I visited a university field-robotics group that maps campuses and parks. With its partner labs it would take 60 machines a year. They need a four-wheeled outdoor research rover with a sensor mast, to carry instruments they already own. Their workshop has hand tools and a small lathe, and they want to do their own repairs with stock spares.

What it must do:
- Carry a 40 kg payload bolted to the deck.
- Drive at 1 m/s, cross 20 mm sills at that speed, and turn on the spot on dry paving, all with the payload aboard.
- Climb a 10° slope loaded, and stay parked there with the power off.
- Run 4 hours on a charge. Their chargers are for 25.6 V.
- Work in rain and dust to IP54, at up to 35 °C.
- Notice obstacles close by on every side.
- Let a person walking beside it stop it. ISO 13850 applies.

Limits:
- At most 750 mm wide for their doors, 850 mm long and 1.2 m high.
- At least 60 mm clear under the body.
- At most 65 kg ready to run without payload, since three people lift it into a van.

Instruments it must take:
- Lidar: 103 mm diameter, 12 V, a central 1/4-20 thread and two 4 mm pin holes 88.9 mm apart. Its beam must be at least 0.9 m above the ground.
- Satellite antenna: 158 mm disc on a 5/8-11 thread.
- Stereo camera: two M3 threads 106 mm apart.
- Laptop: 264 × 368 mm, 2.5 kg, lying on the deck while they map.

Cost: they can pay for a machine that costs us under €5,000 to build, without the lidar, camera, antenna and laptop. Processes and suppliers are open.

**Design reasoning**

**What a spin on paving costs**

I estimate 50 kg for the rover, so 90 kg loaded, or 883 N on the ground. The hardest steady duty is not the slope but turning on the spot, when all four tyres scrub sideways. With a friction of 0.7, a 360 mm wheelbase and a 550 mm track, each side needs 0.7 × 883 × 0.18 / 0.55 × 0.1325 m = 27 N·m. The 10° slope takes only 883 × sin 10° × 0.1325 / 2 = 10 N·m a side. A 450 mm wheelbase would raise the spin to 33.5 N·m, so I keep the 265 mm tyres close together, with 95 mm between them.

For strength I take the rover rocking on two diagonal wheels during a spin: 441 N up and 309 N sideways on each.

**Skidding instead of steering**

Steered wheels would spare the tyres. At the 750 mm width limit, measured with the wheels straight, they even fit: each wheel swings 29° and reaches in to 227 mm from the middle, clear of a 194 mm half-body. But they need four pivots and four more drives, which I leave out to save cost. Fixed wheels, driven at different speeds on the two sides, turn the rover with no steering joint at all.

**One gearmotor for two wheels**

Each side has one 24 V, 250 W motor with a 40:1 right-angle gearhead. It gives 0.8 × 40 × 0.9 = 28.8 N·m, which I rate at 28, and 45 N·m peak. At 75 rpm the tyre runs at 1.04 m/s.

Four gearmotors would do away with the chains. Each is 286 mm long, though: two in line plus the 160 mm battery need 732 mm between the end walls, and with the end bays the body passes 850 mm. They would also double the number of gearmotors to buy. So the motors lie side by side at the rear, the battery balances them in front, and an 06B chain on 18-tooth sprockets drives the front wheel. If that wheel takes all the torque, the chain pulls 45 / 0.0274 = 1,640 N.

The gearhead's hollow shaft rides on the axle, so nothing needs aligning. A laser-cut arm, 145 mm from axle to eye, takes its torque to a pin through rubber bushes: 45 / 0.145 = 310 N.

**The tensioner sets the wall thickness**

A 15-tooth idler lifts the upper chain run, which is slack going forward. In reverse that run is tight. At the top of the slot it bends by 35° on one side and 11° on the other, and presses down with 1,640 × (sin 35° + sin 11°), about 1,250 N. This acts 24.5 mm from the wall's middle. Across the 51 mm of sheet beside the slot, a 6 mm wall sees 100 MPa. A 4 mm wall would see about 215 MPa, above the yield of 5052-H32. The inner walls are therefore 6 mm and the rest of the frame 4 mm.

**Axles that come out from the side**

Each C45 axle runs in two sealed 6204 bearings 62 mm apart. The diagonal case bends it with 441 × 84 + 309 × 132.5 = 78 N·m, or 99 MPa at 20 mm diameter. Fatigue at its sharp shoulders, also from sills, is still to be calculated. The outer bearing takes 78 / 0.062 + 441 = 1.7 kN from the wheel, and about 2 kN with the chain's pull, against a static rating of about 6.5 kN. It locates the axle; the inner bearing floats.

Axle, sprocket, bearings and outer housing slide in from outside as one cartridge. Axles, housings, sleeves, pins and hubs are turned from bar. The rims are spun from 2 mm steel in two halves, so a tyre changes with hand tools.

**A folded frame, and shells that carry little**

A 4 mm aluminium tray forms the floor and outer walls in one piece. Five laser-cut walls stand in its slots and are welded; then the bearing pilots are bored in line, so weld distortion does not reach the bearings. The tray weighs about 3.2 kg. In steel of the same thickness, tray and walls together would add about 11 kg, which could use up the margin to the mass limit.

Injection moulds for shells over 700 mm long would never pay at 60 a year. Both shells are vacuum-formed from ASA over raised tools. A 12 mm aluminium belt plate joins them and closes the frame. Six posts on it carry an 8 mm deck bridge, which takes mast and payload, so the shell bears only the light equipment.

**A mast for the instruments**

The mast is 700 mm of 40 × 40 slotted extrusion, which is only sawn to length and anodised. It puts the lidar's beam at about 1.03 m. On the milled lidar plate a round pin locates the lidar and a diamond pin clocks it, so a small error in hole distance does not jam it. The camera holder is printed in PETG. The antenna screws to a turned stem. Sixteen bought ultrasonic heads look out through the upper shell.

**Rain out, heat out**

Foam lies above and below the belt. Moulded rubber boots close the tub round the bearing housings, and lip seals run on stainless sleeves. The tub's floor has no hole. A fan draws air through a filtered guard at the rear and out at a front corner. I expect the air inside to rise by about 15 K at rated load, still to be tested.

**Power and stopping**

The 25.6 V, 30 Ah pack holds 768 Wh. A 40 A fuse and a main switch feed the drives through a contactor. Stop button, radio stop and brake release switch lie in this order in one series line, which alone feeds the contactor's coil and both brakes. While the rover drives, either stop cuts the motors and sets the brakes, whatever the controller does. The release switch cuts the motors too, but lifts the brakes, so that the rover can be pushed. A loaded rover could then run away on a slope, so the switch comes after the stops, and either stop sets the brakes in that position as well. A relay on the power board picks up only with the switch at drive and then holds itself, so that resetting a stop does not lift the brakes again. Pushing, too, needs the radio handset switched on.

The stop button sits in a bought, sealed box on the mast's front. Its lead runs down the mast's slot and along the deck to a sealed plug, so that the mast still comes off. Unplugged, it stops the rover. Each spring-applied brake holds 1 × 40 = 40 N·m at the wheels.

The boards stand on a rubber-mounted plate above the motors. All leads of the upper shell meet at one blind-mate connector, so the shell lifts off wired.

**Building and opening it**

Weld and bore the frame, fit the switchgear and lower the frame into the tub. Add inner housings and tensioners, slide in the axles, close the chains and drop in the gearmotors. Battery, electronics, belt, posts and bridge follow, then the wired upper shell, wheels, mast and instruments. To reach the inside, a user takes off the payload and the laptop, unplugs the leads of stop button, lidar and camera and removes the mast's two foot screws and nine shell screws. To lift out battery or boards, the bridge's six screws come out as well. There is no hatch; that keeps the deck tight but makes every inspection longer.

**Check against the brief**

- Payload 40 kg: the bridge's four M6 nuts take it, but the laptop covers the rear two. Payload and laptop on the deck at once: missed; the laptop must move onto the payload, which must itself leave room for the mast in its middle. Before release, the rear two nuts and their ports must move forward, clear of the laptop, and the interface box out of their way; the room that leaves for a payload round the mast has to be worked out.
- Speed: met, 1.04 m/s at rated motor speed.
- Turning on the spot: 27 of 28 N·m at 90 kg. A fuller count puts the rover at 56 kg, which means 28.6 N·m: just over the rating, so good for short spins only. How long the motors bear it must be worked out, or larger ones fitted; then to be tested.
- 20 mm sills: to be tested. I estimate 70 N·m of rocking at the mast's foot, beside a slot in the bridge; the stress there must be known first.
- Slope and parking: met, about 11 N·m a side at 96 kg, against 28 driving and 40 braked.
- 4 hours: holds up to 192 W on average; I expect 170 W, which leaves 11% for the pack's ageing. To be tested.
- 25.6 V: met by the pack; their chargers' plug and current (10 A at most) must be asked.
- IP54 and 35 °C: to be tested. A boot is renewed whenever its axle is drawn.
- Obstacles all round: not shown. Four side heads, 264 mm up, face the tops of the 265 mm tyres; they must be moved, then all sixteen tested.
- Stopping: the radio stop serves a walking operator. On the deck the stop button would be 0.31 m up and miss the 0.6 m of ISO 13850, so it is on the mast, 0.85 m above the ground. There it is 0.32 m in from the tyres' outer faces, and clear of a payload up to 0.5 m tall. Its lead crosses the deck where the payload goes, so the payload must leave room for it: if it were crushed, its two cores could touch, and the button would no longer stop the rover. That stays open: the lead needs a guard and a second, monitored circuit. ISO 13850 also asks for at least performance level c, not yet shown with one contactor that can weld.
- Size: met, 733 × 640 × 1,064 mm, with 70 mm under the body.
- Mass: 50 to 56 kg, within 65 kg; to be weighed.
- Lidar, antenna and camera: met, with a 1/4-20 screw and pins 88.9 mm apart, a 5/8-11 stem, M3 screws 106 mm apart and the beam at 1.03 m. The laptop fits on the deck only while no payload is bolted there.
- Cost: not costed, which must be done before release. Two gearmotors instead of four, formed shells, cut sheet and stock drive parts serve it.
- Repairs: gearmotors, chains, sprockets, bearings and tyres are stock; boards, boots, shells, rims and turned parts aren't: missed. Stock boards must be found, and spares kept of the rest.

Two more weak spots. Only friction holds the tensioner in its slot: at 0.15, counting the hexagon's face alone, it needs 8.3 kN of clamping, so the bolt must be kept tight, and a stop screw added to back it. And with a flat pack the brakes cannot be released without the charger: missed; a second supply for them, with its own sealed socket and still cut by both stops, has to be worked out. The changes named here are not in the model yet: it still has the rear two nuts, their ports, the interface box and the four side heads in their old places, and it lacks stock boards, the second supply for the brakes, the stop screw and the stop lead's protection.

design.py (build123d, millimetres) builds the pieces and their assembly, and ends with product, the parts list, where each made piece names the folder of its shop programs. Its other words: bodies: what moves as one, the first standing still; joins: how the copies of a body hold; joints: a tree, each at 0 in the pose drawn; couples: gears, screws, belts and cables; rolls: how it runs on the floor; cables: drawn only; order: each copy with the way it comes from, and how far; show: about six seconds of the product at work; along: threaded on before the wire is fixed; carries: the load of its use; yearly: how many are made in a year; spec: the ratings, loads, sizes and flows of such a product; drives: what moves each axis; tools: tool points with their payload. Part 1 of 4:

FILE: design.py
"""Four-wheeled skid-steer outdoor research rover with a sensor mast."""
import math
from functools import cache

from build123d import *


# ---------------------------------------------------------------- running gear
WHEELBASE, TRACK = 360, 550
TYRE_D, TYRE_W, TREAD_DEPTH, TREAD_BLOCKS = 265, 90, 3.5, 52
TREAD_ROWS = [(1.2, 11.5), (14, 24), (26.5, 46)]
AXLE_X, AXLE_Z, WHEEL_Y = WHEELBASE / 2, TYRE_D / 2, TRACK / 2
BEAD_D, BEAD_SPAN, RIM_D, RIM_T, RIM_BEND_R = 127, 64, 148, 2, 3  # 5-inch bead seat
RIM_SPLIT_Y = WHEEL_Y + 9.5  # where the two halves meet
RIM_STUD_R, RIM_STUD_COUNT, VALVE_R, VALVE_D, VALVE_SEAT = 28, 6, 48, 8, 10.5
HUB_Y, HUB_L, HUB_D, HUB_BOSS_D, HUB_FLANGE_D, HUB_FLANGE_T, CAP_T = 239, 60, 32, 40, 72, 7, 4

# ---------------------------------------------------------------- shells and belt
HALF_L, HALF_W, CORNER, PLAN_R, DRAFT = 359, 194, 92, 25, 3
DECK_Z, LID_Z, LID_T, LID_EDGE_R, LID_LIP = 284, 243, 4, 8, 3
POCKET_R, POCKET_IN, POCKET_X, POCKET_CORNER = 12, 10, 128, 36
RECESS_X, RECESS_W, GRIP_X, GRIP_R = 252, 80, 310, 5
SONAR_Z, SONAR_PITCH, SONAR_END_Y, SONAR_CORNER, SONAR_D, SONAR_FACE_D, SONAR_L = 264, 130, 68, 88, 16, 24, 26
HOOD_R, HOOD_L, HOOD_PROUD, HOOD_EDGE_R = 23, 32, 1, 7
BEZEL_R, BEZEL_DROP, BEZEL_T, BEZEL_SEAT, BEZEL_SQUEEZE = 20, 16.5, 3.4, 1, 0.5
SONAR_OUT = BEZEL_T - BEZEL_SEAT - BEZEL_SQUEEZE
BELT_Z, BELT_T, BELT_OUT, BELT_IN, BELT_EDGE, TONGUE_X, TONGUE_W = 229, 12, 6, 26, 1, 300, 112
TUB_Z, TUB_T, TUB_EDGE_R, RAMP_X, RAMP_FRONT, RAMP_REAR, RAMP_R = 70, 3.5, 12, 262, 32, 14, 40
FOAM_T, FOAM_SQUEEZE, THICK_FOAM_T, THICK_FOAM_SQUEEZE, AXLE_PORT_D = 3, 1, 6, 2, 96
LID_HOLE, LID_WASHER_D, LID_WASHER_T, LID_TAP, LID_DRILL = 7, 15, 1.2, 8.5, 9.8
BAY_DEPTH, BAY_W, BAY_R = 17, 128, 20  # the controls lie back under the belt
BOOT_D, BOOT_T, BOOT_BORE, BOOT_END, BAND_W, BAND_T, BAND_BITE = 114, 2, 55.5, 32, 5, 0.6, 0.3
TUB_TOP, BELT_TOP = BELT_Z - THICK_FOAM_T + THICK_FOAM_SQUEEZE, BELT_Z + BELT_T
PANEL_Z, SELECTOR_Y, SWITCH_Y, CHARGE_Y, PANEL_HOLE = 160, 40, -6, -42, 22.5  # controls in the front bay
FAN, FAN_T, FAN_BORE, FAN_SCREWS, GUARD_T, MAT_D, MAT_T = 80, 25, 76, 71.5, 8, 79, 4  # 80 mm fan
INTAKE_Z, EXHAUST_Z, EXHAUST_CORNER = 160, 176, 65  # air comes in at the rear and leaves by the left front corner

# ---------------------------------------------------------------- frame
FRAME_T, FRAME_R, FRAME_HALF_L, OUTER_Y = 4, 4, 254, 176
INNER_Y, INNER_T = 121, 6  # the inner walls are thicker, for the overhung tensioners
TUB_STUD_HEAD, TUB_STUD_L, TUB_STUD_HOLE, WASHER_T = (23, 1.2), 16, 8, 1.6
FRAME_Z = TUB_Z + TUB_T + TUB_STUD_HEAD[1]
FLOOR_Z = FRAME_Z + FRAME_T
SIDE_TOP, SHELF_Z, END_SHELF_W, CROSS_SHELF_W, END_X, CROSS_X = 200, 186, 62, 34, 244, 76
TENON_W, TENON_H, TENON_PLAY, TENON_XS, TENON_Y, AIR_WINDOW = 30, 3.5, 0.2, (-200, 0, 200), 70, (70, 56, 8)
TAB_W, TAB_Y, POST_XS, POST_Y = 40, 138, (-160, 0, 160), 150
POST_HEX, POST_STUD_L, POST_THREAD_L, POST_TAP, POST_DRILL = 12, 22, 13, 14, 18
SHELF_HOLE, SHELF_HALF, CROSS_TAB_Y, STRAP_Y, MOUNT_Y = 20, 118, 72, 84, 107
TUB_STUDS = [((k - 1.5) * 148, s * 150) for s in (-1, 1) for k in range(4)]
POSTS = [(x, s * POST_Y) for s in (-1, 1) for x in POST_XS]
BRIDGE_L, BRIDGE_W, BRIDGE_T, BRIDGE_SINK, LEAD_SLOT = 348, 322, 8, 13.5, 8  # thick for the mast, which stands beside the slot
BRIDGE_Z = DECK_Z - LID_T - BRIDGE_T
CLEAR = {2.5: 2.9, 3: 3.4, 4: 4.5, 5: 5.5, 6: 6.6, 8: 9}  # ISO 273 medium
CORE = {6: 5, 8: 6.8}  # tapping drills
CLINCH = {4: (5.4, 7.9, 2), 5: (6.4, 8.7, 2), 6: (8.7, 11, 4)}  # shank, body, height

# ---------------------------------------------------------------- drive
AXLE_D, BEARING_D, BEARING_W, BEARING_RING_D = 20, 47, 14, 28.6  # 6204-2RS
SEAT_D, SLIP = 20.012, 0.03  # m5 under the bearings; sliding seats lie SLIP under size
INNER_BEARING_Y, OUTER_BEARING_Y, DRIVE_END_Y, IDLER_END_Y, AXLE_END_Y = 122, 184, 60, 117, 297
SPROCKET_Y, SPROCKET_L, SPROCKET_BORE, COLLAR_D = 146, 28, 25, 28
CLIP_GROOVE_D, CLIP_GROOVE_W, CLIP_T, BORE_CLIP_D, BORE_CLIP_W = 19, 1.3, 1.2, 49.5, 1.85  # DIN 471 20, DIN 472 47
HUB_KEY, SPROCKET_KEY, DRIVE_KEY = (6, 6, 45, 269), (8, 7, 28, 159), (6, 6, 50, 89)  # DIN 6885 A: width, height, length, middle
KEY_DEPTH = {6: (3.5, 2.8), 8: (4, 3.3)}  # in the shaft, in the hub
PILOT_D, HOUSING_D, HOUSING_BOLT_R, PUCK_T, NOSE_D, NOSE_END_Y = 60, 94, 40, 22, 56, 209
INNER_FLANGE_T, INNER_END_Y, INNER_LIP_D, INNER_LIP_T, HEAD_D, HEAD_SINK = 6, 139, 42, 4, 11, 6.5
SEAL_D, SEAL_W, SEAL_LIP_D, SEAL_LIP_T, SLEEVE_D = 40, 7, 33, 2, 28
PITCH, TEETH, LINKS, ROLLER_D, PLATE_H, TOOTH_W = 9.525, 18, 94, 6.35, 8.2, 5.3  # ISO 606 06B-1
CHAIN_Y, REAR_PHASE = SPROCKET_Y + TOOTH_W / 2, -37
IDLER_TEETH, IDLER_X, IDLER_RISE, IDLER_TRAVEL, IDLER_EAR = 15, 100, 26.5, (-2, 34), 60  # the travel takes up two pitches of wear
IDLER_W, IDLER_RING_D, IDLER_HUB_D = 10, 18.3, 32  # 6201-2RS
PIN_D, PIN_HEX, PIN_HEX_L, PIN_COLLAR_D, PIN_COLLAR_L, PIN_L, PIN_GROOVE, PIN_TAP, PIN_DRILL = 12, 24, 15, 15.5, 16.5, 31, (9, 1.15), 13, 15
NECK_ROOM, EAR_RIM = 3, 14  # a slot runs past the square neck's last place, and an ear past that place
GEAR_FACE_Y, GEAR_BOX, GEAR_W, GEAR_PILOT, GEAR_BOLTS = 97, 76, 60, (44, 2.5), 56
GEAR_SHAFT_D, GEAR_COLLAR_D, GEAR_SCREW_Z, GEAR_SCREW_TURN = 30, 34, 11, 30  # hollow shaft, bore 20 H7 with keyway
MOTOR_STAGES = [(58, 46), (66, 128), (60, 24), (48, 12)]  # diameter and length: planetary stages, motor, brake, encoder
ARM_EYE, ARM_W, ARM_T, ARM_EAR, BUSH_D, BUSH_RIM_D = (140, 38), 34, 5, 44, 20, 24
GEAR_RATIO, MOTOR_RPM, MOTOR_RATED, MOTOR_PEAK, GEAR_EFFICIENCY = 40, 3000, 0.8, 1.25, 0.9  # 13 A rated, 20 A at the limit

# ---------------------------------------------------------------- electrics
BATTERY, BATTERY_X, BATTERY_POLE, CHARGE_PORT_DROP = (160, 212, 155), 160, (25, 52), 30
STRAP_W, STRAP_T, STRAP_FOOT, STRAP_LIP, STRAP_PLAY, LINER_L, LIP_LINER = 20, 3, 33, (80, 32), 2, 140, (70, 20)
BATTERY_Z = FLOOR_Z + THICK_FOAM_T - THICK_FOAM_SQUEEZE
BATTERY_TOP = BATTERY_Z + BATTERY[2]
STRAP_Z, LIP_Y = (face + THICK_FOAM_T - THICK_FOAM_SQUEEZE for face in (BATTERY_TOP, BATTERY[1] / 2))
CONTACTOR, FUSE, LOGIC_FUSE, LID_SOCKET = (46, 42, 34, 58), (46, 26, 26, 58), (22, 20, 24, 34), (22, 24, 60, 34)  # length, width, height, pitch of the ears
CONTACTOR_AT, FUSE_AT, LOGIC_FUSE_AT, LID_SOCKET_AT = (282, -38, 90), (286, 40, 90), (281, MOUNT_Y, 0), (281, -MOUNT_Y, 0)  # on the front shelf: x, y, heading
EAR_T, STUD_L, COIL_TAB, PLUG_NOSE = 4, 8, 14, (16, 18, 12)
DUMP, DUMP_SCREWS, DUMP_Y, DUMP_Z = (65, 47, 24), (35, 37), 82, 130  # the braking resistors, on the rear wall in the fan's draught
MOUNT_H, EPLATE_T, EPLATE_X, EPLATE_HALF, EPLATE_RIM, EPLATE_NOTCH = 10, 2, (-276, 68), 120, 14, (42, 96)
EPLATE_Z = SHELF_Z + MOUNT_H
STANDOFF_L, BOARD_T, BOARD_HOLE_IN = 10, 1.6, 4.5
BOARD_Z = EPLATE_Z + STANDOFF_L
DRIVER_SIZE, DRIVER_AT = (100, 96), [(-14, -54), (-14, 54)]
CONTROL_SIZE, CONTROL_AT = (100, 80), (-135, -56)
POWER_SIZE, POWER_AT = (112, 104), (-130, 58)
RECEIVER_SIZE, RECEIVER_AT, RADIO_AT = (54, 76, 20), (-222, -42), (-222, 42)
DRIVER_PLUGS = {"supply": (0, 39), "motor": (0, -5), "resistor": (43, 22), "precharge": (-45, 30), "signal": (-45, -8)}
CONTROL_PLUGS = {"right driver": (43, -14), "left driver": (43, 14), "right encoder": (27, 33), "left encoder": (9, 33), "supply": (-16, 33), "receiver": (-43, 20),
                 "sonar": (-43, -14), "usb": (8, -30)}
POWER_PLUGS = {"supply": (49, 28), "left brake": (50, 4), "right brake": (50, -8), "coil": (50, -22), "stop": (36, -46), "payload": (18, -45), "control": (-18, -46),
               "radio": (-50, -24), "fan": (-38, 46), "left precharge": (12, 46), "right precharge": (50, 16), "selector": (34, 46)}
XT60_PITCH, VH_PITCH = 7.2, 3.96
TERMINAL_BOX, TERMINAL_X, TERMINAL_YS, SOCKET_H = (20, 34, 40), 46, {"brake": -24, "plus": -16, "minus": -9, "encoder": 0}, 4
MOTOR_Y = GEAR_FACE_Y - GEAR_W / 2
RECEIVER_PORTS = {"coax": (-10, -12), "serial": (10, -12)}

# ---------------------------------------------------------------- on the deck
COVER, LONG_COVER, COVER_T, COVER_SCREWS, COVER_SINK, PORT_D = (40, 44), (44, 66), 3, 28, 6.8, 12
PORT_GASKET, GASKET_T, RIVET_NUT_D, RIVET_NUT_L, RIVET_NUT_HEAD = (36, 30), 1.5, 5, 13, (8, 1)
COVER_Z = DECK_Z + RIVET_NUT_HEAD[1]
COVER_X, COVER_Y = 130, 143
PAYLOAD_POINTS = [(sx * COVER_X, sy * COVER_Y) for sx in (1, -1) for sy in (-1, 1)]  # M6 nuts in the bridge, under covers
COVERS, LONG_COVER_AT = PAYLOAD_POINTS + [(0, -COVER_Y), (COVER_X, 39)], (COVER_X, -18)
MAST, MAST_L, MAST_SLOT, MAST_LIP, MAST_CHANNEL, MAST_CORE, MAST_BORE = 40, 700, 8.2, 4.3, 20, 15.6, 6.8  # 40 x 40, slot 8
PAD_SIZE, PAD_T, PAD_JOINT, PAD_HOLE, PAD_SEAL = (44, 126), 5, 1, 14, (12, 6)
MAST_Z = DECK_Z - LID_T + PAD_T
MAST_TOP = MAST_Z + MAST_L
ANGLE_LEG, ANGLE_W, ANGLE_T, ANGLE_HOLE = 40, 36, 5, 22
ANGLE_BOLT_Y = MAST / 2 + ANGLE_HOLE
LIDAR_PLATE_D, LIDAR_PLATE_T, LIDAR_PINS, LIDAR_THREAD, LIDAR_HOLE, LIDAR_SINK = 122, 8, 88.9, 6.35, 6.8, 13.5  # 1/4-20 UNC and two 4 mm pins
LIDAR_TAP, LIDAR_SCREW_L, LIDAR_PIN_REAM = 7.1, 14.3, 3.98
LIDAR_PIN_D, LIDAR_PIN_L, LIDAR_PIN_SUNK = 4, 10, 6  # a round pin locates the lidar
DIAMOND_W, DIAMOND_LAND, DIAMOND_HEAD_L, DIAMOND_SHANK_D, DIAMOND_SHANK_L, DIAMOND_REAM = 3.6, 0.8, 5, 3, 5, 2.98  # a diamond pin clocks it
LIDAR_D, LIDAR_BASE_H, LIDAR_WINDOW_H, LIDAR_CAP_H = 103, 22, 35, 14
LIDAR_Z = MAST_TOP + LIDAR_PLATE_T
CAMERA_X, CAMERA_Z, CAMERA_BAR, CAMERA_END, CAMERA_LENSES = 10, 923, (92, 20, 18), 15, (-30, 0, 30)
HOLDER, HOLDER_T, HOLDER_CHEEK, HOLDER_DEPTH, HOLDER_RIB, SADDLE_H = (152, 30), 3, 14, 25, (4, 12), 42
CAMERA_SCREW_X, TIE_RISE, TIE_W, TIE_T, COIL_Z = 53, 18, 4.8, 1.2, 640
ANTENNA_AT, ANTENNA_D, ANTENNA_RIM_Z, ANTENNA_DOME, ANTENNA_THREAD = (222, -126), 158, 416, 26, 15.875  # 5/8-11 UNC
FOOT_D, FOOT_RIM, FOOT_H, FOOT_TOP_D = 90, 6, 14, 26
STEM_L, STEM_FOOT_D, STEM_TOP_D, STEM_COLLAR_D, STEM_COLLAR_L, STEM_THREAD_L = 94, 15, 12, 20, 4, 20
ANTENNA_Z = DECK_Z + FOOT_H + STEM_L
BACKING_D, BACKING_T, BACKING_SPACER_D = 60, 3, 14  # under the shell
BACKING_Z = DECK_Z - LID_T - THICK_FOAM_T + THICK_FOAM_SQUEEZE
TNC_AT = (18, 41)  # under the antenna
COAX_AT, OUTLET_AT, OUTLET_WINDOW, OUTLET_SCREWS, USB_AT = (286, 20), (47, 10), (11, 19, 3.5), 25, (34, 160)
STOP_Z, STOP_BOX, STOP_LUGS, STOP_GLAND = 850, (60, 60, 48), 76, (-18, 12, 30)  # on the mast's front, where a person walking beside it reaches it
STOP_PORT = (275, 100)  # the deck's socket for its lead
COAX_THREAD = 12.7  # TNC bulkhead, 1/2-28 UNEF
LAPTOP, LAPTOP_AT, LAPTOP_TURN, LAPTOP_FEET, LAPTOP_BASE_H, LAPTOP_LID_H = (264, 368), (-205, -11), 3, 5, 19, 8
LAPTOP_HINGE_R, LAPTOP_HINGE_L = 6, 300
BOX, BOX_AT = (120, 58, 27), (-2, 109)
GRIP_PAD = (25, 50, LAPTOP_FEET)  # hook-and-loop, under laptop and box

TAN, COS = math.tan(math.radians(DRAFT)), math.cos(math.radians(DRAFT))
UP = (Align.CENTER, Align.CENTER, Align.MIN)
DOWN = (Align.CENTER, Align.CENTER, Align.MAX)


# ================================================================ layouts
def polar(r, degrees):
    return r * math.cos(math.radians(degrees)), r * math.sin(math.radians(degrees))


def square(r):
    """Four places on a bolt circle."""
    return [polar(r, a) for a in (45, 135, 225, 315)]


def four_at(long, wide, at=(0, 0)):
    """The corners of a rectangle."""
    return [(at[0] + sx * long / 2, at[1] + sy * wide / 2) for sx in (-1, 1) for sy in (-1, 1)]


def on_corners(along):
    """A spot (x, y, heading of the wall's normal) on each cut corner, measured from the long side."""
    dx, dy = polar(along, 45)
    return [(sx * (HALF_L - CORNER + dx), sy * (HALF_W - dy), math.degrees(math.atan2(sy, sx))) for sx in (1, -1) for sy in (-1, 1)]


def moved(spot, out):
    dx, dy = polar(out, spot[2])
    return spot[0] + dx, spot[1] + dy


POCKETS = [(sx * POCKET_X, sy * HALF_W, sy * 90) for sy in (-1, 1) for sx in (-1, 1)] + on_corners(POCKET_CORNER) + [(-HALF_L, 0, 180)]
LID_SCREWS = [moved(spot, -POCKET_IN) for spot in POCKETS]
SONARS = sorted([((k - 1.5) * SONAR_PITCH, sy * HALF_W, sy * 90) for sy in (-1, 1) for k in range(4)] + on_corners(SONAR_CORNER)
                + [(sx * HALF_L, sy * SONAR_END_Y, 90 - sx * 90) for sx in (-1, 1) for sy in (-1, 1)], key=lambda s: math.atan2(s[1], s[0]) % math.tau)
COVER_HOLES = [(x + s * COVER_SCREWS / 2, y) for x, y in COVERS + [LONG_COVER_AT] for s in (-1, 1)]
PORTS = COVERS + [LONG_COVER_AT]
RIM_STUDS = [polar(RIM_STUD_R, (k + 0.5) * 360 / RIM_STUD_COUNT) for k in range(RIM_STUD_COUNT)]
OUTLET_HOLES = [(OUTLET_AT[0], OUTLET_AT[1] + s * OUTLET_SCREWS / 2) for s in (-1, 1)]
MAST_BOLTS = [(0, s * ANGLE_BOLT_Y) for s in (-1, 1)]
STRAP_XS = (CROSS_X - SHELF_HOLE, END_X + SHELF_HOLE)
STRAP_HOLES = [(x, s * STRAP_Y) for s in (-1, 1) for x in STRAP_XS]
MOUNTS = [(x, s * MOUNT_Y) for x in (CROSS_X - SHELF_HOLE, -END_X - SHELF_HOLE) for s in (-1, 1)]
EARS = [moved(at, s * unit[3] / 2) for unit, at in ((CONTACTOR, CONTACTOR_AT), (FUSE, FUSE_AT), (LOGIC_FUSE, LOGIC_FUSE_AT), (LID_SOCKET, LID_SOCKET_AT)) for s in (-1, 1)]
DUMP_HOLES = [p for s in (-1, 1) for p in four_at(*DUMP_SCREWS, (s * DUMP_Y, DUMP_Z))]
FAN_HOLES, GEAR_HOLES = four_at(FAN_SCREWS, FAN_SCREWS), four_at(GEAR_BOLTS, GEAR_BOLTS)
TORQUE_PIN_AT, TENSIONER_AT = (ARM_EYE[0] - AXLE_X, AXLE_Z + ARM_EYE[1]), (IDLER_X, AXLE_Z + IDLER_RISE)


def board_holes(size, at=(0, 0)):
    return four_at(size[0] - 2 * BOARD_HOLE_IN, size[1] - 2 * BOARD_HOLE_IN, at)


STANDOFFS = [p for size, at in [(DRIVER_SIZE, DRIVER_AT[0]), (DRIVER_SIZE, DRIVER_AT[1]), (CONTROL_SIZE, CONTROL_AT), (POWER_SIZE, POWER_AT),
                               (RECEIVER_SIZE, RECEIVER_AT), (RECEIVER_SIZE, RADIO_AT)] for p in board_holes(size, at)]


def sonar_plane(spot):
    """The face of a sonar's hood, with z pointing out."""
    x, y = moved(spot, HOOD_PROUD / COS - (SONAR_Z - LID_Z) * TAN)
    nx, ny = polar(1, spot[2])
    return Plane((x, y, SONAR_Z), x_dir=(-ny, nx, 0), z_dir=(nx, ny, TAN))


def tub_plane(x, y, z, heading):
    """The tub's outer face under the point (x, y) of its rim, with z pointing out."""
    px, py = moved((x, y, heading), -(TUB_TOP - z) * TAN)
    nx, ny = polar(1, heading)
    return Plane((px, py, z), x_dir=(-ny, nx, 0), z_dir=(nx, ny, -TAN))


AXLE_PORTS = [tub_plane(sx * AXLE_X, sy * HALF_W, AXLE_Z, sy * 90) for sx in (-1, 1) for sy in (-1, 1)]
PANEL = [(tub_plane(HALF_L - BAY_DEPTH, y, PANEL_Z, 0), d) for y, d in ((SELECTOR_Y, PANEL_HOLE), (SWITCH_Y, PANEL_HOLE), (CHARGE_Y, 16.5))]
VENTS = [tub_plane(x, y, z, heading) for (x, y, heading), z in (((-HALF_L, 0, 180), INTAKE_Z), (on_corners(EXHAUST_CORNER)[1], EXHAUST_Z))]
TUB_HOLES = PANEL + [(plane, FAN_BORE) for plane in VENTS] + [(plane.shift_origin(plane.from_local_coords(at)), CLEAR[4]) for plane in VENTS for at in FAN_HOLES]


# ================================================================ sketches that several pieces share
def octagon(grow=0.0):
    """The body's plan, grown all round."""
    l, w, c = HALF_L + grow, HALF_W + grow, CORNER + grow * (2 - math.sqrt(2))
    with BuildSketch() as plan:
        Polygon((l, c - w), (l, w - c), (l - c, w), (c - l, w), (-l, w - c), (-l, c - w), (c - l, -w), (l - c, -w), align=None)
        fillet(plan.vertices(), max(PLAN_R + grow, 8))
    return plan.sketch


def tub_plan(grow):
    """The lower shell's plan, grown all round: the body's, with a bay for the controls."""
    plan, front, back = octagon(grow), HALF_L + grow, HALF_L + grow - BAY_DEPTH
    half = BAY_W / 2 - grow * math.tan(math.radians(22.5))
    with BuildSketch() as bayed:
        add(plan)
        Polygon((back, half), (back, -half), (front + 1, -half - BAY_DEPTH - 1), (front + 1, half + BAY_DEPTH + 1), align=None, mode=Mode.SUBTRACT)
        fillet(ShapeList(corners(bayed.sketch_local)).group_by(Axis.X)[0], BAY_R - grow)
        fillet(corners(bayed.sketch_local), BAY_R + grow)
    return bayed.sketch


def corners(sketch):
    """The vertices at which an outline breaks."""
    ends = [(e.position_at(k), e.tangent_at(k)) for e in sketch.edges() for k in (0, 1)]
    ways = lambda v: [way for point, way in ends if (point - Vector(v)).length < 1e-4]
    return [v for v in sketch.vertices() if abs(ways(v)[0].dot(ways(v)[1])) < 0.999]


def lid_outline():
    """The trim line of the upper shell: the belt lies bare in the front recess, as a grip."""
    rim = octagon(LID_LIP)
    with BuildSketch() as outline:
        add(rim)
        with Locations((GRIP_X + 50, 0)):
            RectangleRounded(100, RECESS_W - 2 * LID_LIP, GRIP_R, mode=Mode.SUBTRACT)
    return outline.sketch


def strip(points, radius, t):
    """The section of bent sheet: t thick to the left of a line through the points, whose corners have the inside radius."""
    ways = [(Vector(b) - Vector(a)).normalized() for a, b in zip(points, points[1:])]
    lefts = [Vector(-w.Y, w.X) for w in ways]
    mitres = [lefts[0], *((a + b) / (1 + a.dot(b)) for a, b in zip(lefts, lefts[1:])), lefts[-1]]
    near, far = [Vector(p) for p in points], [Vector(p) + m * t for p, m in zip(points, mitres)]
    with BuildSketch() as section:
        with BuildLine():
            Polyline(*near, *far[::-1], close=True)
        make_face()
        for k, (a, b) in enumerate(zip(ways, ways[1:]), 1):
            inside, outside = (far[k], near[k]) if a.cross(b).Z > 0 else (near[k], far[k])
            fillet(section.vertices().sort_by_distance(inside)[0], radius)
            fillet(section.vertices().sort_by_distance(outside)[0], radius + t)
    return section.sketch


def turned(points):
    """Half a section (r, z), ready to revolve about z."""
    with BuildSketch(Plane.XZ) as section:
        with BuildLine():
            Polyline(*points, close=True)
        make_face()
    return section.sketch


def blind_thread(d, mouth, way, tap, drill):
    """(r, z) of a blind tapped hole, from the drill's point to the mouth."""
    core = CORE[d] / 2
    return [(r, mouth + way * depth) for r, depth in ((0, drill + 0.36 * core), (core, drill), (core, tap), (d / 2, tap), (d / 2, 0))]


def keyed_bore(d, key):
    """A bore with its DIN 6885 keyway toward +x."""
    with BuildSketch() as bore:
        Circle(d / 2)
        Rectangle(d / 2 + KEY_DEPTH[key][1], key, align=(Align.MIN, Align.CENTER))
    return bore.sketch


# ================================================================ shells
@cache
def lid_form(t, below=0):
    """What the upper shell encloses, t inside its outer face."""
    inset = t / COS - below * TAN
    base, wall = Plane.XY.offset(LID_Z - below), octagon(-inset)
    with BuildSketch(base) as plan:
        add(wall)
        with Locations(*LID_SCREWS):
            Circle(POCKET_R + inset, mode=Mode.SUBTRACT)
        with Locations((RECESS_X + 100, 0)):
            RectangleRounded(200 + 2 * inset, RECESS_W + 2 * inset, POCKET_R + inset, mode=Mode.SUBTRACT)
        fillet(corners(plan.sketch_local), POCKET_R - inset)
    with BuildPart() as hood:
        with BuildSketch(Plane.XY.offset(-t)):
            with Locations((0, -HOOD_R)):
                SlotCenterToCenter(2 * HOOD_R, 2 * (HOOD_R - t), rotation=90)
        extrude(amount=2 * t - HOOD_L)
        fillet(hood.edges().group_by(Axis.Z)[0], 2 * HOOD_EDGE_R - t)
        fillet(hood.edges().group_by(Axis.Z)[-1], HOOD_EDGE_R - t)
    with BuildPart() as form:
        extrude(plan.sketch, amount=DECK_Z - t - LID_Z + below, dir=(0, 0, 1))
        draft(form.faces() - form.faces().filter_by(Plane.XY), base, DRAFT)
        fillet(form.edges().group_by(Axis.Z)[-1], LID_EDGE_R - t)
        with Locations(*[sonar_plane(spot).location for spot in SONARS]):
            add(hood.part)
        split(bisect_by=base)
    return form.part


DECK_HOLES = [(COVER_HOLES, RIVET_NUT_D), (OUTLET_HOLES, CLEAR[2.5]), (PORTS, PORT_D), ([ANTENNA_AT], BACKING_SPACER_D + 0.5), ([USB_AT, STOP_PORT], 16.5)]
FLANGE_HOLES = [(LID_SCREWS, LID_HOLE), ([COAX_AT], 13)]
PAD_WINDOW, SONAR_HOLE = (PAD_SIZE[0] + 2 * PAD_JOINT, PAD_SIZE[1] + 2 * PAD_JOINT, 4 + PAD_JOINT), SONAR_D + 0.5


@cache
def make_upper_shell():
    outer, inner, outline = lid_form(0), lid_form(LID_T, 1), lid_outline()
    with BuildPart() as shell:
        with BuildSketch(Plane.XY.offset(LID_Z)):
            add(outline)
        extrude(amount=LID_T)
        add(outer)
        add(inner, mode=Mode.SUBTRACT)
        with BuildSketch(Plane.XY.offset(DECK_Z + 1)):
            RectangleRounded(*PAD_WINDOW)
            with Locations(OUTLET_AT):
                RectangleRounded(*OUTLET_WINDOW)
            for places, d in DECK_HOLES:
                with Locations(*places):
                    Circle(d / 2)
        extrude(amount=-LID_T - 2, mode=Mode.SUBTRACT)
        with BuildSketch(Plane.XY.offset(LID_Z - 1)):
            for places, d in FLANGE_HOLES:
                with Locations(*places):
                    Circle(d / 2)
        extrude(amount=LID_T + 2, mode=Mode.SUBTRACT)
        with Locations(*[sonar_plane(spot).location for spot in SONARS]):
            Cylinder(SONAR_HOLE / 2, 3 * LID_T, mode=Mode.SUBTRACT)
    return shell.part


@cache
def tub_form(t, above=0):
    """What the lower shell encloses, t inside its outer face."""
    rim, plan, far = Plane.XY.offset(TUB_TOP + above), tub_plan(above * TAN - t / COS), HALF_L + 40
    front, rear = (RAMP_X - t * math.tan(math.radians(a / 2)) for a in (RAMP_FRONT, RAMP_REAR))
    rise = lambda start, angle: TUB_Z + t + (far - start) * math.tan(math.radians(angle))
    with BuildPart() as form:
        with BuildSketch(rim):
            add(plan)
        extrude(amount=TUB_Z - TUB_TOP - above - 5)
        draft(form.faces() - form.faces().filter_by(Plane.XY), rim, -DRAFT)
        with BuildSketch(Plane.XZ) as side:
            Polygon((-rear, TUB_Z + t), (front, TUB_Z + t), (far, rise(front, RAMP_FRONT)), (far, DECK_Z), (-far, DECK_Z), (-far, rise(rear, RAMP_REAR)), align=None)
            fillet(side.vertices().group_by(Axis.Y)[0], RAMP_R - t)
        extrude(amount=far, both=True, mode=Mode.INTERSECT)
        walls = [f for f in form.faces() if abs(f.normal_at().Z + TAN * COS) < 0.02]
        fillet([e for f in walls for e in f.edges() if e.bounding_box().max.Z < PANEL_Z], TUB_EDGE_R - t)
    return form.part


def make_lower_shell():
    outer, inner = tub_form(0), tub_form(TUB_T, 1)
    with BuildPart() as shell:
        add(outer)
        add(inner, mode=Mode.SUBTRACT)
        with Locations(*[plane.location for plane in AXLE_PORTS]):
            Cylinder(AXLE_PORT_D / 2, 4 * TUB_T, mode=Mode.SUBTRACT)
        for plane, d in TUB_HOLES:
            with Locations(plane.location):
                Cylinder(d / 2, 4 * TUB_T, mode=Mode.SUBTRACT)
    return shell.part


def make_belt_plate():
    """The grey belt: a closed ring that ties the frame's walls together and carries both shells."""
    outside, inside = octagon(BELT_OUT), octagon(-BELT_IN)
    with BuildPart() as belt:
        with BuildSketch() as ring:
            add(outside)
            add(inside, mode=Mode.SUBTRACT)
            with Locations(((TONGUE_X + HALF_L) / 2, 0)):
                Rectangle(HALF_L - TONGUE_X, TONGUE_W)
            with Locations(*[(x, math.copysign(TAB_Y + 20, y)) for x, y in POSTS]):
                Rectangle(28, 40)  # lugs
            fillet(corners(ring.sketch_local), 8)
        extrude(amount=BELT_T)
        chamfer([edge for face in belt.faces().filter_by(Plane.XY) for edge in face.outer_wire().edges()], BELT_EDGE)
        with Locations(*[(x, y, BELT_T) for x, y in POSTS]):
            Hole(CLEAR[6] / 2)
        with Locations(*[(x, y, BELT_T) for x, y in LID_SCREWS]):
            CounterBoreHole(4.2 / 2, 5 / 2, LID_TAP, LID_DRILL)  # M5, blind so that no water follows the thread
    return belt.part


def make_upper_gasket():
    outside, inside = lid_outline(), octagon(2 - BELT_IN)
    with BuildSketch() as room:
        add(inside)
        with Locations((TONGUE_X + 50, 0)):
            RectangleRounded(100, TONGUE_W, 8, mode=Mode.SUBTRACT)
    with BuildPart() as gasket:
        with BuildSketch():
            add(outside)
            add(room.sketch, mode=Mode.SUBTRACT)
            with Locations(*LID_SCREWS):
                Circle(LID_WASHER_D / 2, mode=Mode.SUBTRACT)  # each holds its stop ring
        extrude(amount=FOAM_T)
    return gasket.part


def make_lower_gasket():
    outside, inside = tub_plan(LID_LIP), tub_plan(-8)
    with BuildPart() as gasket:
        with BuildSketch():
            add(outside)
            add(inside, mode=Mode.SUBTRACT)
        extrude(amount=THICK_FOAM_T)
    return gasket.part


BOOT_SEAT = Plane((0, 0, HALF_W - (TUB_TOP - AXLE_Z) * TAN - OUTER_Y), x_dir=(1, 0, 0), z_dir=(0, -TAN, 1))  # the tub's face, seen from the outer housing


def boot_form(t):
    """What the boot encloses, t outside its inner face; z = 0 is the frame's wall, and y is up."""
    section = turned([(0, 0), (HOUSING_D / 2 + 4 + t, 0), (HOUSING_D / 2 + 1 + t, PUCK_T + t), (BOOT_BORE / 2 + t, PUCK_T + t), (BOOT_BORE / 2 + t, BOOT_END), (0, BOOT_END)])
    with BuildPart() as form:
        revolve(section, Axis.Z)
        neck, shoulder = form.edges().filter_by(GeomType.CIRCLE).group_by(Axis.Z)[1].sort_by(SortBy.RADIUS)
        fillet(shoulder, 1.5 + t)
        fillet(neck, BOOT_T + 1 - t)
    return form.part


def make_axle_boot():  # covers the bearing housing and its screws
    outer, inner = boot_form(BOOT_T), boot_form(0)
    with BuildPart() as boot:
        add(outer)
        with BuildSketch(BOOT_SEAT):
            Circle(BOOT_D / 2)
        extrude(amount=BOOT_T)
        split(bisect_by=BOOT_SEAT)
        add(inner, mode=Mode.SUBTRACT)
    return boot.part


def make_boot_clamp():  # bought
    r = BOOT_BORE / 2 + BOOT_T - BAND_BITE
    with BuildPart() as clamp:
        with BuildSketch():
            Circle(r + BAND_T)
            with Locations((0, r + 2)):
                RectangleRounded(9, 5, 1.5)  # the ear
            Circle(r, mode=Mode.SUBTRACT)
        extrude(amount=BAND_W)
    return clamp.part


def make_sonar_bezel():
    """Soft: it seals the head to the shell, and keeps the shell's ringing from it."""
    with BuildPart() as bezel:
        with BuildSketch() as arch:
            with BuildLine():
                ThreePointArc((BEZEL_R, 0), (0, BEZEL_R), (-BEZEL_R, 0))
                Polyline((-BEZEL_R, 0), (-BEZEL_R, -BEZEL_DROP), (BEZEL_R, -BEZEL_DROP), (BEZEL_R, 0))
            make_face()
            fillet(arch.vertices().group_by(Axis.Y)[0], 2)
        extrude(amount=BEZEL_T, taper=DRAFT)
        fillet(bezel.edges().group_by(Axis.Z)[-1], 1)
        with BuildSketch(Plane.XY.offset(BEZEL_T)):
            Circle(SONAR_FACE_D / 2 + 0.7)
        extrude(amount=-BEZEL_SEAT, taper=DRAFT, mode=Mode.SUBTRACT)
        fillet(bezel.edges(Select.LAST).group_by(Axis.Z)[0], 0.6)
        Hole(SONAR_D / 2)
    return bezel.part


# ================================================================ frame
def housing_holes(z):
    """The pilot bore and four clinch-nut holes for each axle, as a sketch in x and z."""
    with BuildSketch() as holes:
        with Locations((-AXLE_X, z), (AXLE_X, z)):
            Circle(PILOT_D / 2)
            with Locations(*square(HOUSING_BOLT_R)):
                Circle(CLINCH[6][0] / 2)
    return holes.sketch


def make_frame_tray():
    """Floor and outer walls in one fold, with six tabs for the belt, and slots that locate the five walls for welding."""
    top, holes = BELT_Z - FRAME_Z, housing_holes(AXLE_Z - FRAME_Z)
    section = strip([(-TAB_Y, top), (-OUTER_Y, top), (-OUTER_Y, 0), (OUTER_Y, 0), (OUTER_Y, top), (TAB_Y, top)], FRAME_R, FRAME_T)
    with BuildPart() as tray:
        with BuildSketch(Plane.YZ):
            add(section)
        extrude(amount=FRAME_HALF_L, both=True)
        with BuildSketch(Plane.XZ) as side:
            Rectangle(2 * FRAME_HALF_L, SIDE_TOP - FRAME_Z, align=(Align.CENTER, Align.MIN))
            with Locations(*[(x, 0) for x in POST_XS]):
                Rectangle(TAB_W, top + 1, align=(Align.CENTER, Align.MIN))
            fillet(side.vertices().group_by(Axis.Y)[1], 6)
            add(holes, mode=Mode.SUBTRACT)
        extrude(amount=OUTER_Y + 1, both=True, mode=Mode.INTERSECT)
        with Locations(*[(x, y, top) for x, y in POSTS]):
            Hole(CLINCH[6][0] / 2, FRAME_T)
        with Locations(*[(x, y, FRAME_T) for x, y in TUB_STUDS]):
            Hole(TUB_STUD_HOLE / 2, FRAME_T)
        with BuildSketch():
            with Locations(*[(x, s * (INNER_Y + INNER_T / 2)) for x in TENON_XS for s in (-1, 1)]):
                Rectangle(TENON_W + TENON_PLAY, INNER_T + TENON_PLAY)
            with Locations(*[(x, s * TENON_Y) for x in (-END_X - FRAME_T / 2, CROSS_X - FRAME_T / 2, END_X + FRAME_T / 2) for s in (-1, 1)]):
                Rectangle(FRAME_T + TENON_PLAY, TENON_W + TENON_PLAY)
        extrude(amount=FRAME_T, mode=Mode.SUBTRACT)
    return tray.part


def tenons(places):
    """Under a wall's foot, with a lead-in."""
    with BuildSketch() as row:
        with Locations(*[(at, 0) for at in places]):
            Rectangle(TENON_W, TENON_H, align=(Align.CENTER, Align.MAX))
        chamfer(row.vertices().group_by(Axis.Y)[0], 1)
    return row.sketch


def make_inner_wall():
    """One ear carries the tensioner, and one the pin of the gearmotor's torque arm."""
    holes, feet = housing_holes(AXLE_Z - FLOOR_Z), tenons(TENON_XS)
    low, high = (TENSIONER_AT[1] + travel - FLOOR_Z for travel in IDLER_TRAVEL)
    pin_x, pin_z = TORQUE_PIN_AT[0], TORQUE_PIN_AT[1] - FLOOR_Z
    with BuildPart() as wall:
        with BuildSketch():
            Rectangle(2 * END_X, SHELF_Z - FRAME_T - FRAME_R - FLOOR_Z, align=(Align.CENTER, Align.MIN))
            for x, wide, top in ((IDLER_X, IDLER_EAR, high), (pin_x, ARM_EAR, pin_z)):
                with Locations((x, 0)):
                    RectangleRounded(wide, top + EAR_RIM, 5, align=(Align.CENTER, Align.MIN))
            add(feet)
            add(holes, mode=Mode.SUBTRACT)
            with Locations((IDLER_X, (low + high) / 2)):
                SlotCenterToCenter(high - low + 2 * NECK_ROOM, CLEAR[8], rotation=90, mode=Mode.SUBTRACT)
            with Locations((pin_x, pin_z)):
                SlotCenterToCenter(2 + 2 * NECK_ROOM, CLEAR[8], mode=Mode.SUBTRACT)
        extrude(amount=INNER_T)
    return wall.part


def shelf_wall(half, shelf, tabs):
    """A wall across the frame, at x 0 to FRAME_T, whose top is folded toward +x over each span of y in tabs."""
    top, feet = SHELF_Z - FLOOR_Z, tenons((-TENON_Y, TENON_Y))
    section = strip([(shelf, top), (0, top), (0, -TENON_H)], FRAME_R, FRAME_T)
    with BuildPart() as wall:
        with BuildSketch(Plane.XZ):
            add(section)
        extrude(amount=half, both=True)
        with BuildSketch(Plane.YZ) as front:
            Rectangle(2 * half, top - FRAME_T - FRAME_R - 6, align=(Align.CENTER, Align.MIN))
            for y0, y1 in tabs:
                with Locations((y0, 0)):
                    Rectangle(y1 - y0, top + 1, align=(Align.MIN, Align.MIN))
            fillet(front.vertices().group_by(Axis.Y)[0], FRAME_R)
            add(feet)
        extrude(amount=shelf + 1, both=True, mode=Mode.INTERSECT)
        for y, thread in ((STRAP_Y, 5), (MOUNT_Y, 4)):
            with Locations((SHELF_HOLE, -y, top), (SHELF_HOLE, y, top)):
                Hole(CLINCH[thread][0] / 2, FRAME_T)
    return wall.part


def make_end_wall():
    """In front its shelf carries the switchgear; at the rear its web carries the braking resistors."""
    blank = shelf_wall(OUTER_Y - FRAME_T, END_SHELF_W, [(-SHELF_HALF, SHELF_HALF)])
    with BuildPart() as wall:
        add(blank)
        with BuildSketch(Plane.YZ):
            with Locations((0, AXLE_Z - FLOOR_Z)):
                RectangleRounded(*AIR_WINDOW)
            with Locations(*[(y, z - FLOOR_Z) for y, z in DUMP_HOLES]):
                Circle(CLINCH[4][0] / 2)
        extrude(amount=FRAME_T, mode=Mode.SUBTRACT)
        with Locations(*[(x - END_X, y, SHELF_Z - FLOOR_Z) for x, y in EARS]):
            Hole(CLINCH[4][0] / 2, FRAME_T)
    return wall.part


def make_cross_wall():
    return shelf_wall(INNER_Y, CROSS_SHELF_W, [(-SHELF_HALF, -CROSS_TAB_Y), (CROSS_TAB_Y, SHELF_HALF)])


def make_deck_bridge():
    """Takes mast and payload loads off the shell. A payload is bolted to its four corner nuts, on spacers that pass through the ports."""
    with BuildPart() as bridge:
        with BuildSketch():
            RectangleRounded(BRIDGE_L, BRIDGE_W, 8)
            with Locations((-102, -66), (-102, 66)):
                RectangleRounded(84, 96, 15, mode=Mode.SUBTRACT)
            for x, y in PORTS:  # room for each port's rivet nuts; the two in the middle are open for cables
                with Locations((x, y)):
                    if abs(y) < COVER_Y:
                        SlotCenterToCenter(COVER_SCREWS - 3, PORT_D, mode=Mode.SUBTRACT)
                    else:
                        with GridLocations(COVER_SCREWS, 0, 2, 1):
                            Circle(RIVET_NUT_D / 2 + 2, mode=Mode.SUBTRACT)
            with Locations(*MAST_BOLTS, *PAYLOAD_POINTS):
                Circle(CLINCH[6][0] / 2, mode=Mode.SUBTRACT)
            with Locations(OUTLET_AT):
                RectangleRounded(16, OUTLET_SCREWS + 12, 4, mode=Mode.SUBTRACT)
                Rectangle(LEAD_SLOT, BRIDGE_W, align=(Align.CENTER, Align.MAX), mode=Mode.SUBTRACT)  # the outlet's lead lifts out with the shell
            with Locations(USB_AT):
                Circle(17, mode=Mode.SUBTRACT)
        extrude(amount=BRIDGE_T)
        with Locations(*[(x, y, BRIDGE_T) for x, y in POSTS]):
            CounterSinkHole(CLEAR[6] / 2, BRIDGE_SINK / 2, counter_sink_angle=90)
    return bridge.part


POST_L = BRIDGE_Z - BELT_TOP


def make_deck_post():
    """Its stud holds the belt down, and stays when the bridge comes off."""
    core, tip = POST_HEX / 2 - 1, -POST_STUD_L
    section = turned([(0, tip), (2.2, tip), (3, tip + 0.8), (3, 0), (core, 0), (core, POST_L), *blind_thread(6, POST_L, -1, POST_TAP, POST_DRILL)[::-1]])
    with BuildPart() as post:
        with BuildSketch():
            RegularPolygon(POST_HEX / 2, 6, major_radius=False)
            Circle(core, mode=Mode.SUBTRACT)
        extrude(amount=POST_L)
        revolve(section, Axis.Z)
    return post.part


def make_torque_arm():
    """The gearmotor rides on its axle, so there is nothing to align; this arm takes its torque to a pin, through two rubber bushes."""
    with BuildPart() as arm:
        with BuildSketch() as plate:
            RectangleRounded(GEAR_BOX, GEAR_BOX, 8)
            SlotCenterPoint((Vector(GEAR_HOLES[-1]) + Vector(ARM_EYE)) / 2, ARM_EYE, ARM_W)
            fillet(corners(plate.sketch_local), 5)
            Circle(GEAR_PILOT[0] / 2 + 0.15, mode=Mode.SUBTRACT)
            with Locations(*GEAR_HOLES):
                Circle(CLEAR[6] / 2, mode=Mode.SUBTRACT)
            with Locations(ARM_EYE):
                Circle(BUSH_D / 2, mode=Mode.SUBTRACT)
        extrude(amount=ARM_T)
    return arm.part


def make_battery_strap():
    """A hat over the pack, with a lip that folds down its side and stops it sliding across."""
    half, side, high = BATTERY[0] / 2 + STRAP_PLAY, LIP_Y - STRAP_Y, STRAP_Z - SHELF_Z
    end = half + STRAP_T + STRAP_FOOT
    section = strip([(-end, 0), (-half, 0), (-half, high), (half, high), (half, 0), (end, 0)], STRAP_T, STRAP_T)
    lip = strip([(0, high), (side, high), (side, high - STRAP_LIP[1])], STRAP_T, STRAP_T)
    with BuildPart() as strap:
        with BuildSketch(Plane.YZ):
            add(lip)
        extrude(amount=STRAP_LIP[0] / 2, both=True)
        fillet(strap.edges().filter_by(Axis.Y).group_by(Axis.Z)[0], 4)
        with BuildSketch(Plane.XZ):
            add(section)
        extrude(amount=STRAP_W / 2, both=True)
        ends = strap.edges().filter_by(Axis.Z).group_by(Axis.X)
        fillet(ends[0] + ends[-1], 4)
        with Locations(*[(x - BATTERY_X, 0, STRAP_T) for x in STRAP_XS]):
            Hole(CLEAR[5] / 2 + 0.25)
    return strap.part


def make_strap_liner():
    """With the pad it keeps the pack pressed, whichever way its height strays."""
    with BuildPart() as liner:
        with BuildSketch():
            RectangleRounded(LINER_L, STRAP_W, 3)
        extrude(amount=THICK_FOAM_T)
    return liner.part


def make_lip_liner():
    """It presses on the pack's side, whichever way its width strays."""
    with BuildPart() as liner:
        with BuildSketch():
            RectangleRounded(*LIP_LINER, 3)
        extrude(amount=THICK_FOAM_T)
    return liner.part


def make_battery_pad():
    with BuildPart() as pad:
        with BuildSketch():
            RectangleRounded(BATTERY[0] - 6, BATTERY[1] - 6, 8)
            RectangleRounded(BATTERY[0] - 50, BATTERY[1] - 50, 8, mode=Mode.SUBTRACT)
        extrude(amount=THICK_FOAM_T)
    return pad.part


def make_electronics_plate():
    section = strip([(-EPLATE_HALF, EPLATE_RIM), (-EPLATE_HALF, 0), (EPLATE_HALF, 0), (EPLATE_HALF, EPLATE_RIM)], EPLATE_T, EPLATE_T)
    with BuildPart() as plate:
        with BuildSketch(Plane.YZ.offset(EPLATE_X[0])):
            add(section)
        extrude(amount=EPLATE_X[1] - EPLATE_X[0])
        fillet(plate.edges().filter_by(Axis.Y).group_by(Axis.Z)[-1], 4)
        with BuildSketch():
            with Locations((EPLATE_NOTCH[0] + 50, 0)):
                RectangleRounded(100, 2 * EPLATE_NOTCH[1], 6)  # way for the motor leads
            with Locations(*MOUNTS):
                Circle(CLEAR[4] / 2)
            with Locations(*STANDOFFS):
                Circle(4.2 / 2)
        extrude(amount=EPLATE_T, mode=Mode.SUBTRACT)
    return plate.part


def bare_board(size):
    with BuildPart() as board:
        with BuildSketch():
            RectangleRounded(*size, 3)
            with Locations(*board_holes(size)):
                Circle(3.2 / 2, mode=Mode.SUBTRACT)
        extrude(amount=BOARD_T)
    return board.part


def make_driver_board():
    return bare_board(DRIVER_SIZE)


def make_control_board():
    return bare_board(CONTROL_SIZE)


def make_power_board():
    return bare_board(POWER_SIZE)


# ================================================================ axles and housings; z runs outward along the axle
def axle_profile(start):
    """(r, z) with z measured from the rover's middle plane."""
    slip, seat, wide, collar = (AXLE_D - SLIP) / 2, SEAT_D / 2, (SPROCKET_BORE - SLIP) / 2, COLLAR_D / 2
    groove, shoulder, stop, past = INNER_BEARING_Y - CLIP_GROOVE_W, INNER_BEARING_Y + BEARING_W, SPROCKET_Y + SPROCKET_L, OUTER_BEARING_Y + BEARING_W
    return [(slip - 1, start), (slip, start + 1), (slip, groove), (CLIP_GROOVE_D / 2, groove), (CLIP_GROOVE_D / 2, INNER_BEARING_Y), (seat, INNER_BEARING_Y),
            (seat, shoulder), (wide - 0.5, shoulder), (wide, shoulder + 0.5), (wide, stop), (collar, stop), (collar, OUTER_BEARING_Y), (seat, OUTER_BEARING_Y),
            (seat, past), (slip, past), (slip, AXLE_END_Y - 1), (slip - 1, AXLE_END_Y)]


AXLE_TAP, AXLE_DRILL = 24, 30
IDLER_KEYS = [(HUB_KEY, AXLE_D), (SPROCKET_KEY, SPROCKET_BORE)]
DRIVE_KEYS = IDLER_KEYS + [(DRIVE_KEY, AXLE_D)]


def axle(start, keys):
    section = turned([(0, start), *axle_profile(start), *blind_thread(8, AXLE_END_Y, -1, AXLE_TAP, AXLE_DRILL)[::-1]])
    with BuildPart() as shaft:
        revolve(section, Axis.Z)
        for (w, _, length, middle), d in keys:
            with BuildSketch(Plane.YZ.offset(d / 2 - KEY_DEPTH[w][0])):
                with Locations((0, middle)):
                    SlotOverall(length, w, rotation=90)
            extrude(amount=w, mode=Mode.SUBTRACT)
    return shaft.part


def make_drive_axle():
    return axle(DRIVE_END_Y, DRIVE_KEYS)


def make_idler_axle():
    return axle(IDLER_END_Y, IDLER_KEYS)


def make_outer_housing():
    """z = 0 is the face that lies on the frame's wall."""
    pilot, rim, nose, bore = (PILOT_D - 2 * SLIP) / 2, HOUSING_D / 2, NOSE_D / 2, BEARING_D / 2
    seat, end = OUTER_BEARING_Y - OUTER_Y, NOSE_END_Y - OUTER_Y
    section = turned([(bore + 1, -FRAME_T), (pilot - 0.8, -FRAME_T), (pilot, 0.8 - FRAME_T), (pilot, 0), (rim - 1, 0), (rim, 1), (rim, PUCK_T - 0.5), (rim - 0.5, PUCK_T), (nose, PUCK_T),
                      (nose, end - 1), (nose - 1, end), (SEAL_LIP_D / 2, end), (SEAL_LIP_D / 2, end - SEAL_LIP_T), (SEAL_D / 2, end - SEAL_LIP_T),
                      (SEAL_D / 2, seat + BEARING_W + 0.5), (SEAL_D / 2 + 0.5, seat + BEARING_W), (bore, seat + BEARING_W), (bore, seat), (BORE_CLIP_D / 2, seat),
                      (BORE_CLIP_D / 2, seat - BORE_CLIP_W), (bore, seat - BORE_CLIP_W), (bore, 1 - FRAME_T)])
    with BuildPart() as housing:
        revolve(section, Axis.Z)
        with Locations(*[(x, y, PUCK_T) for x, y in square(HOUSING_BOLT_R)]):
            CounterBoreHole(CLEAR[6] / 2, HEAD_D / 2, HEAD_SINK, PUCK_T)
    return housing.part

def make_inner_housing():
    """z = 0 is the face that lies on the inner wall; the bearing floats in the bore."""
    pilot, rim, bore, back, end = (PILOT_D - 2 * SLIP) / 2, HOUSING_D / 2, BEARING_D / 2, -INNER_FLANGE_T, INNER_END_Y - INNER_Y
    section = turned([(INNER_LIP_D / 2, back), (rim - 0.5, back), (rim, back + 0.5), (rim, -0.5), (rim - 0.5, 0), (pilot, 0), (pilot, end - 1), (pilot - 1, end),
                      (bore + 1, end), (bore, end - 1), (bore, back + INNER_LIP_T), (INNER_LIP_D / 2, back + INNER_LIP_T)])
    with BuildPart() as housing:
        revolve(section, Axis.Z)
        with Locations(*square(HOUSING_BOLT_R)):
            Hole(CLEAR[6] / 2)
    return housing.part


SLEEVE_L = HUB_Y - OUTER_BEARING_Y - BEARING_W


def make_seal_sleeve():
    """The lip seal runs on it, and it passes the end screw's pull to the bearing."""
    with BuildPart() as sleeve:
        Cylinder(SLEEVE_D / 2, SLEEVE_L, align=UP)
        chamfer(sleeve.edges().filter_by(GeomType.CIRCLE), 0.8)
        Hole(AXLE_D / 2)
    return sleeve.part


PIN_GROOVE_Z = PIN_COLLAR_L + IDLER_W + 0.3


def make_wall_pin():
    """Carries the idler sprocket, or the torque arm's bushes. It is the nut of its own bolt: the hexagon bridges the wall's slot, and a spanner reaches it from above."""
    journal, shoulder, groove = (PIN_D - SLIP) / 2, PIN_COLLAR_D / 2, PIN_GROOVE_Z
    section = turned([(shoulder, 0), (shoulder, PIN_COLLAR_L), (journal, PIN_COLLAR_L), (journal, groove), (PIN_GROOVE[0] / 2, groove), (PIN_GROOVE[0] / 2, groove + PIN_GROOVE[1]),
                      (journal, groove + PIN_GROOVE[1]), (journal, PIN_L - 1), (journal - 1, PIN_L), (0, PIN_L), *blind_thread(8, 0, 1, PIN_TAP, PIN_DRILL)])
    with BuildPart() as pin:
        with BuildSketch():
            RegularPolygon(PIN_HEX / 2, 6, major_radius=False)
            Circle(shoulder, mode=Mode.SUBTRACT)
        extrude(amount=PIN_HEX_L)
        revolve(section, Axis.Z)
    return pin.part


# ================================================================ wheels
HUB_FACE = RIM_SPLIT_Y - RIM_T - HUB_Y


def make_wheel_hub():
    tube, flange, boss, bore, back = HUB_D / 2, HUB_FLANGE_D / 2, HUB_BOSS_D / 2, AXLE_D / 2, HUB_FACE - HUB_FLANGE_T
    section = turned([(bore + 0.5, 0), (tube - 1, 0), (tube, 1), (tube, back), (flange - 0.5, back), (flange, back + 0.5), (flange, HUB_FACE - 1), (flange - 1, HUB_FACE),
                      (boss, HUB_FACE), (boss, HUB_L - 1), (boss - 1, HUB_L), (bore, HUB_L), (bore, 0.5)])
    keyway = keyed_bore(AXLE_D, HUB_KEY[0])
    with BuildPart() as hub:
        revolve(section, Axis.Z)
        extrude(keyway, amount=HUB_L, mode=Mode.SUBTRACT)
        with Locations(*[(x, y, HUB_FACE) for x, y in RIM_STUDS]):
            Hole(CLEAR[6] / 2)
    return hub.part


def make_hub_cap():
    with BuildPart() as cap:
        Cylinder(HUB_BOSS_D / 2 - 1, CAP_T, align=UP)
        chamfer(cap.edges().group_by(Axis.Z)[-1], 2)
        Hole(CLEAR[8] / 2)
    return cap.part


def rim_line(dish, depth):
    """The hollow side of a rim half, (r, z) from its floor: the dish, the bead seat and the flange."""
    seat = BEAD_D / 2 - RIM_T
    return [(HUB_BOSS_D / 2 + 0.15, 0), *dish, (seat, depth - 10), (seat, depth), (RIM_D / 2 - 5, depth), (RIM_D / 2 - 1, depth + 3.5)]


OUTER_RIM = rim_line([(35, 0), (39, 3), (55, 6)], WHEEL_Y + BEAD_SPAN / 2 - RIM_SPLIT_Y)
INNER_RIM = rim_line([(40, 0), (43, 23)], RIM_SPLIT_Y - WHEEL_Y + BEAD_SPAN / 2)


def rim_section(line):
    return strip(line[::-1], RIM_BEND_R, RIM_T)


def rim_half(line, holes):
    section = rim_section(line)
    with BuildPart() as half:
        with BuildSketch(Plane.XZ):
            add(section)
        revolve(axis=Axis.Z)
        for places, d in holes:
            with Locations(*places):
                Cylinder(d / 2, 24, mode=Mode.SUBTRACT)
    return half.part


OUTER_RIM_HOLES = [(RIM_STUDS, 6), ([(VALVE_R, 0)], VALVE_D + 1)]
INNER_RIM_HOLES = [(RIM_STUDS, CLEAR[6])]


def make_outer_rim():
    return rim_half(OUTER_RIM, OUTER_RIM_HOLES)


def make_inner_rim():
    return rim_half(INNER_RIM, INNER_RIM_HOLES)


def make_tyre():
    """Bought; z = 0 is the wheel's middle plane."""
    r, w, bead, span = TYRE_D / 2, TYRE_W / 2, BEAD_D / 2 - 0.2, BEAD_SPAN / 2

    def casing(sink):
        with BuildSketch() as section:
            with BuildLine():
                Polyline((bead, 0), (bead, span - 3), (bead + 3, span), (bead + 8, span), (bead + 13, span + 4.5))
                ThreePointArc((bead + 13, span + 4.5), (r - 34, w), (r - 16, w - 2.5))
                ThreePointArc((r - 16, w - 2.5), (r - 8.5 - sink * 0.6, w - 6.5 - sink * 0.4), (r - 3.5 - sink, w - 15))
                TangentArc((r - sink, 0), (r - 3.5 - sink, w - 15), tangent=(0, 1))
                Line((r - sink, 0), (bead, 0))
            make_face()
            mirror(about=Plane.XZ)
        return section.sketch

    carcass, tread, air, plies = casing(TREAD_DEPTH), casing(0), air_room(0), air_room(-1.5)
    with BuildSketch() as wall:
        add(carcass)
        add(air, mode=Mode.SUBTRACT)
    blocks = []
    for row, (z0, z1) in enumerate(TREAD_ROWS):
        for side in (-1, 1):
            with BuildSketch() as band:
                add(tread)
                with Locations((r - 15, side * (z0 + z1) / 2)):
                    Rectangle(20, z1 - z0, align=(Align.MIN, Align.CENTER), mode=Mode.INTERSECT)
                add(plies, mode=Mode.SUBTRACT)
            block = Solid.revolve(Plane.XZ * band.face(), 0.76 * 360 / TREAD_BLOCKS, Axis.Z)
            blocks += [block.rotate(Axis.Z, (k + (row + (side > 0)) % 2 / 2) * 360 / TREAD_BLOCKS) for k in range(TREAD_BLOCKS)]
    with BuildPart() as tyre:
        with BuildSketch(Plane.XZ):
            add(wall.sketch)
        revolve(axis=Axis.Z)
        add(Compound(blocks), clean=False)
    return tyre.part


def air_room(inset):
    """The section that the inner tube fills, between tyre and rim well."""
    r, w = TYRE_D / 2 - TREAD_DEPTH - 4.5, TYRE_W / 2 - 4
    points = [Vector(p) for p in [(45.5, -14), (62, -21), (71, -23), (81, 6 - w), (98, -w), (114, 4 - w), (r - 3, -24), (r, 0), (r - 3, 24), (114, w - 4), (98, w), (81, w - 6),
                                  (71, 23), (63, 20.5), (56, 13.5), (52, VALVE_SEAT), (45.5, VALVE_SEAT)]]
    lefts = [Vector(a.Y - b.Y, b.X - a.X).normalized() for a, b in zip(points, points[1:] + points[:1])]
    with BuildSketch() as room:
        Polygon(*[p + (a + b) * (inset / (1 + a.dot(b))) for p, a, b in zip(points, lefts[-1:] + lefts, lefts)], align=None)
    return room.sketch


def make_inner_tube():  # bought with the tyre
    outside, inside = air_room(0), air_room(1)
    with BuildPart() as tube:
        with BuildSketch(Plane.XZ):
            add(outside)
            add(inside, mode=Mode.SUBTRACT)
        revolve(axis=Axis.Z)
    return tube.part


def make_valve():  # part of the inner tube
    with BuildPart() as valve:
        Cylinder(VALVE_D / 2 - 0.5, 16, align=UP)
        with Locations((0, 0, 15)):
            Cylinder(VALVE_D / 2, 10, align=UP)
        chamfer(valve.edges().group_by(Axis.Z)[-1], 1)
    return valve.part
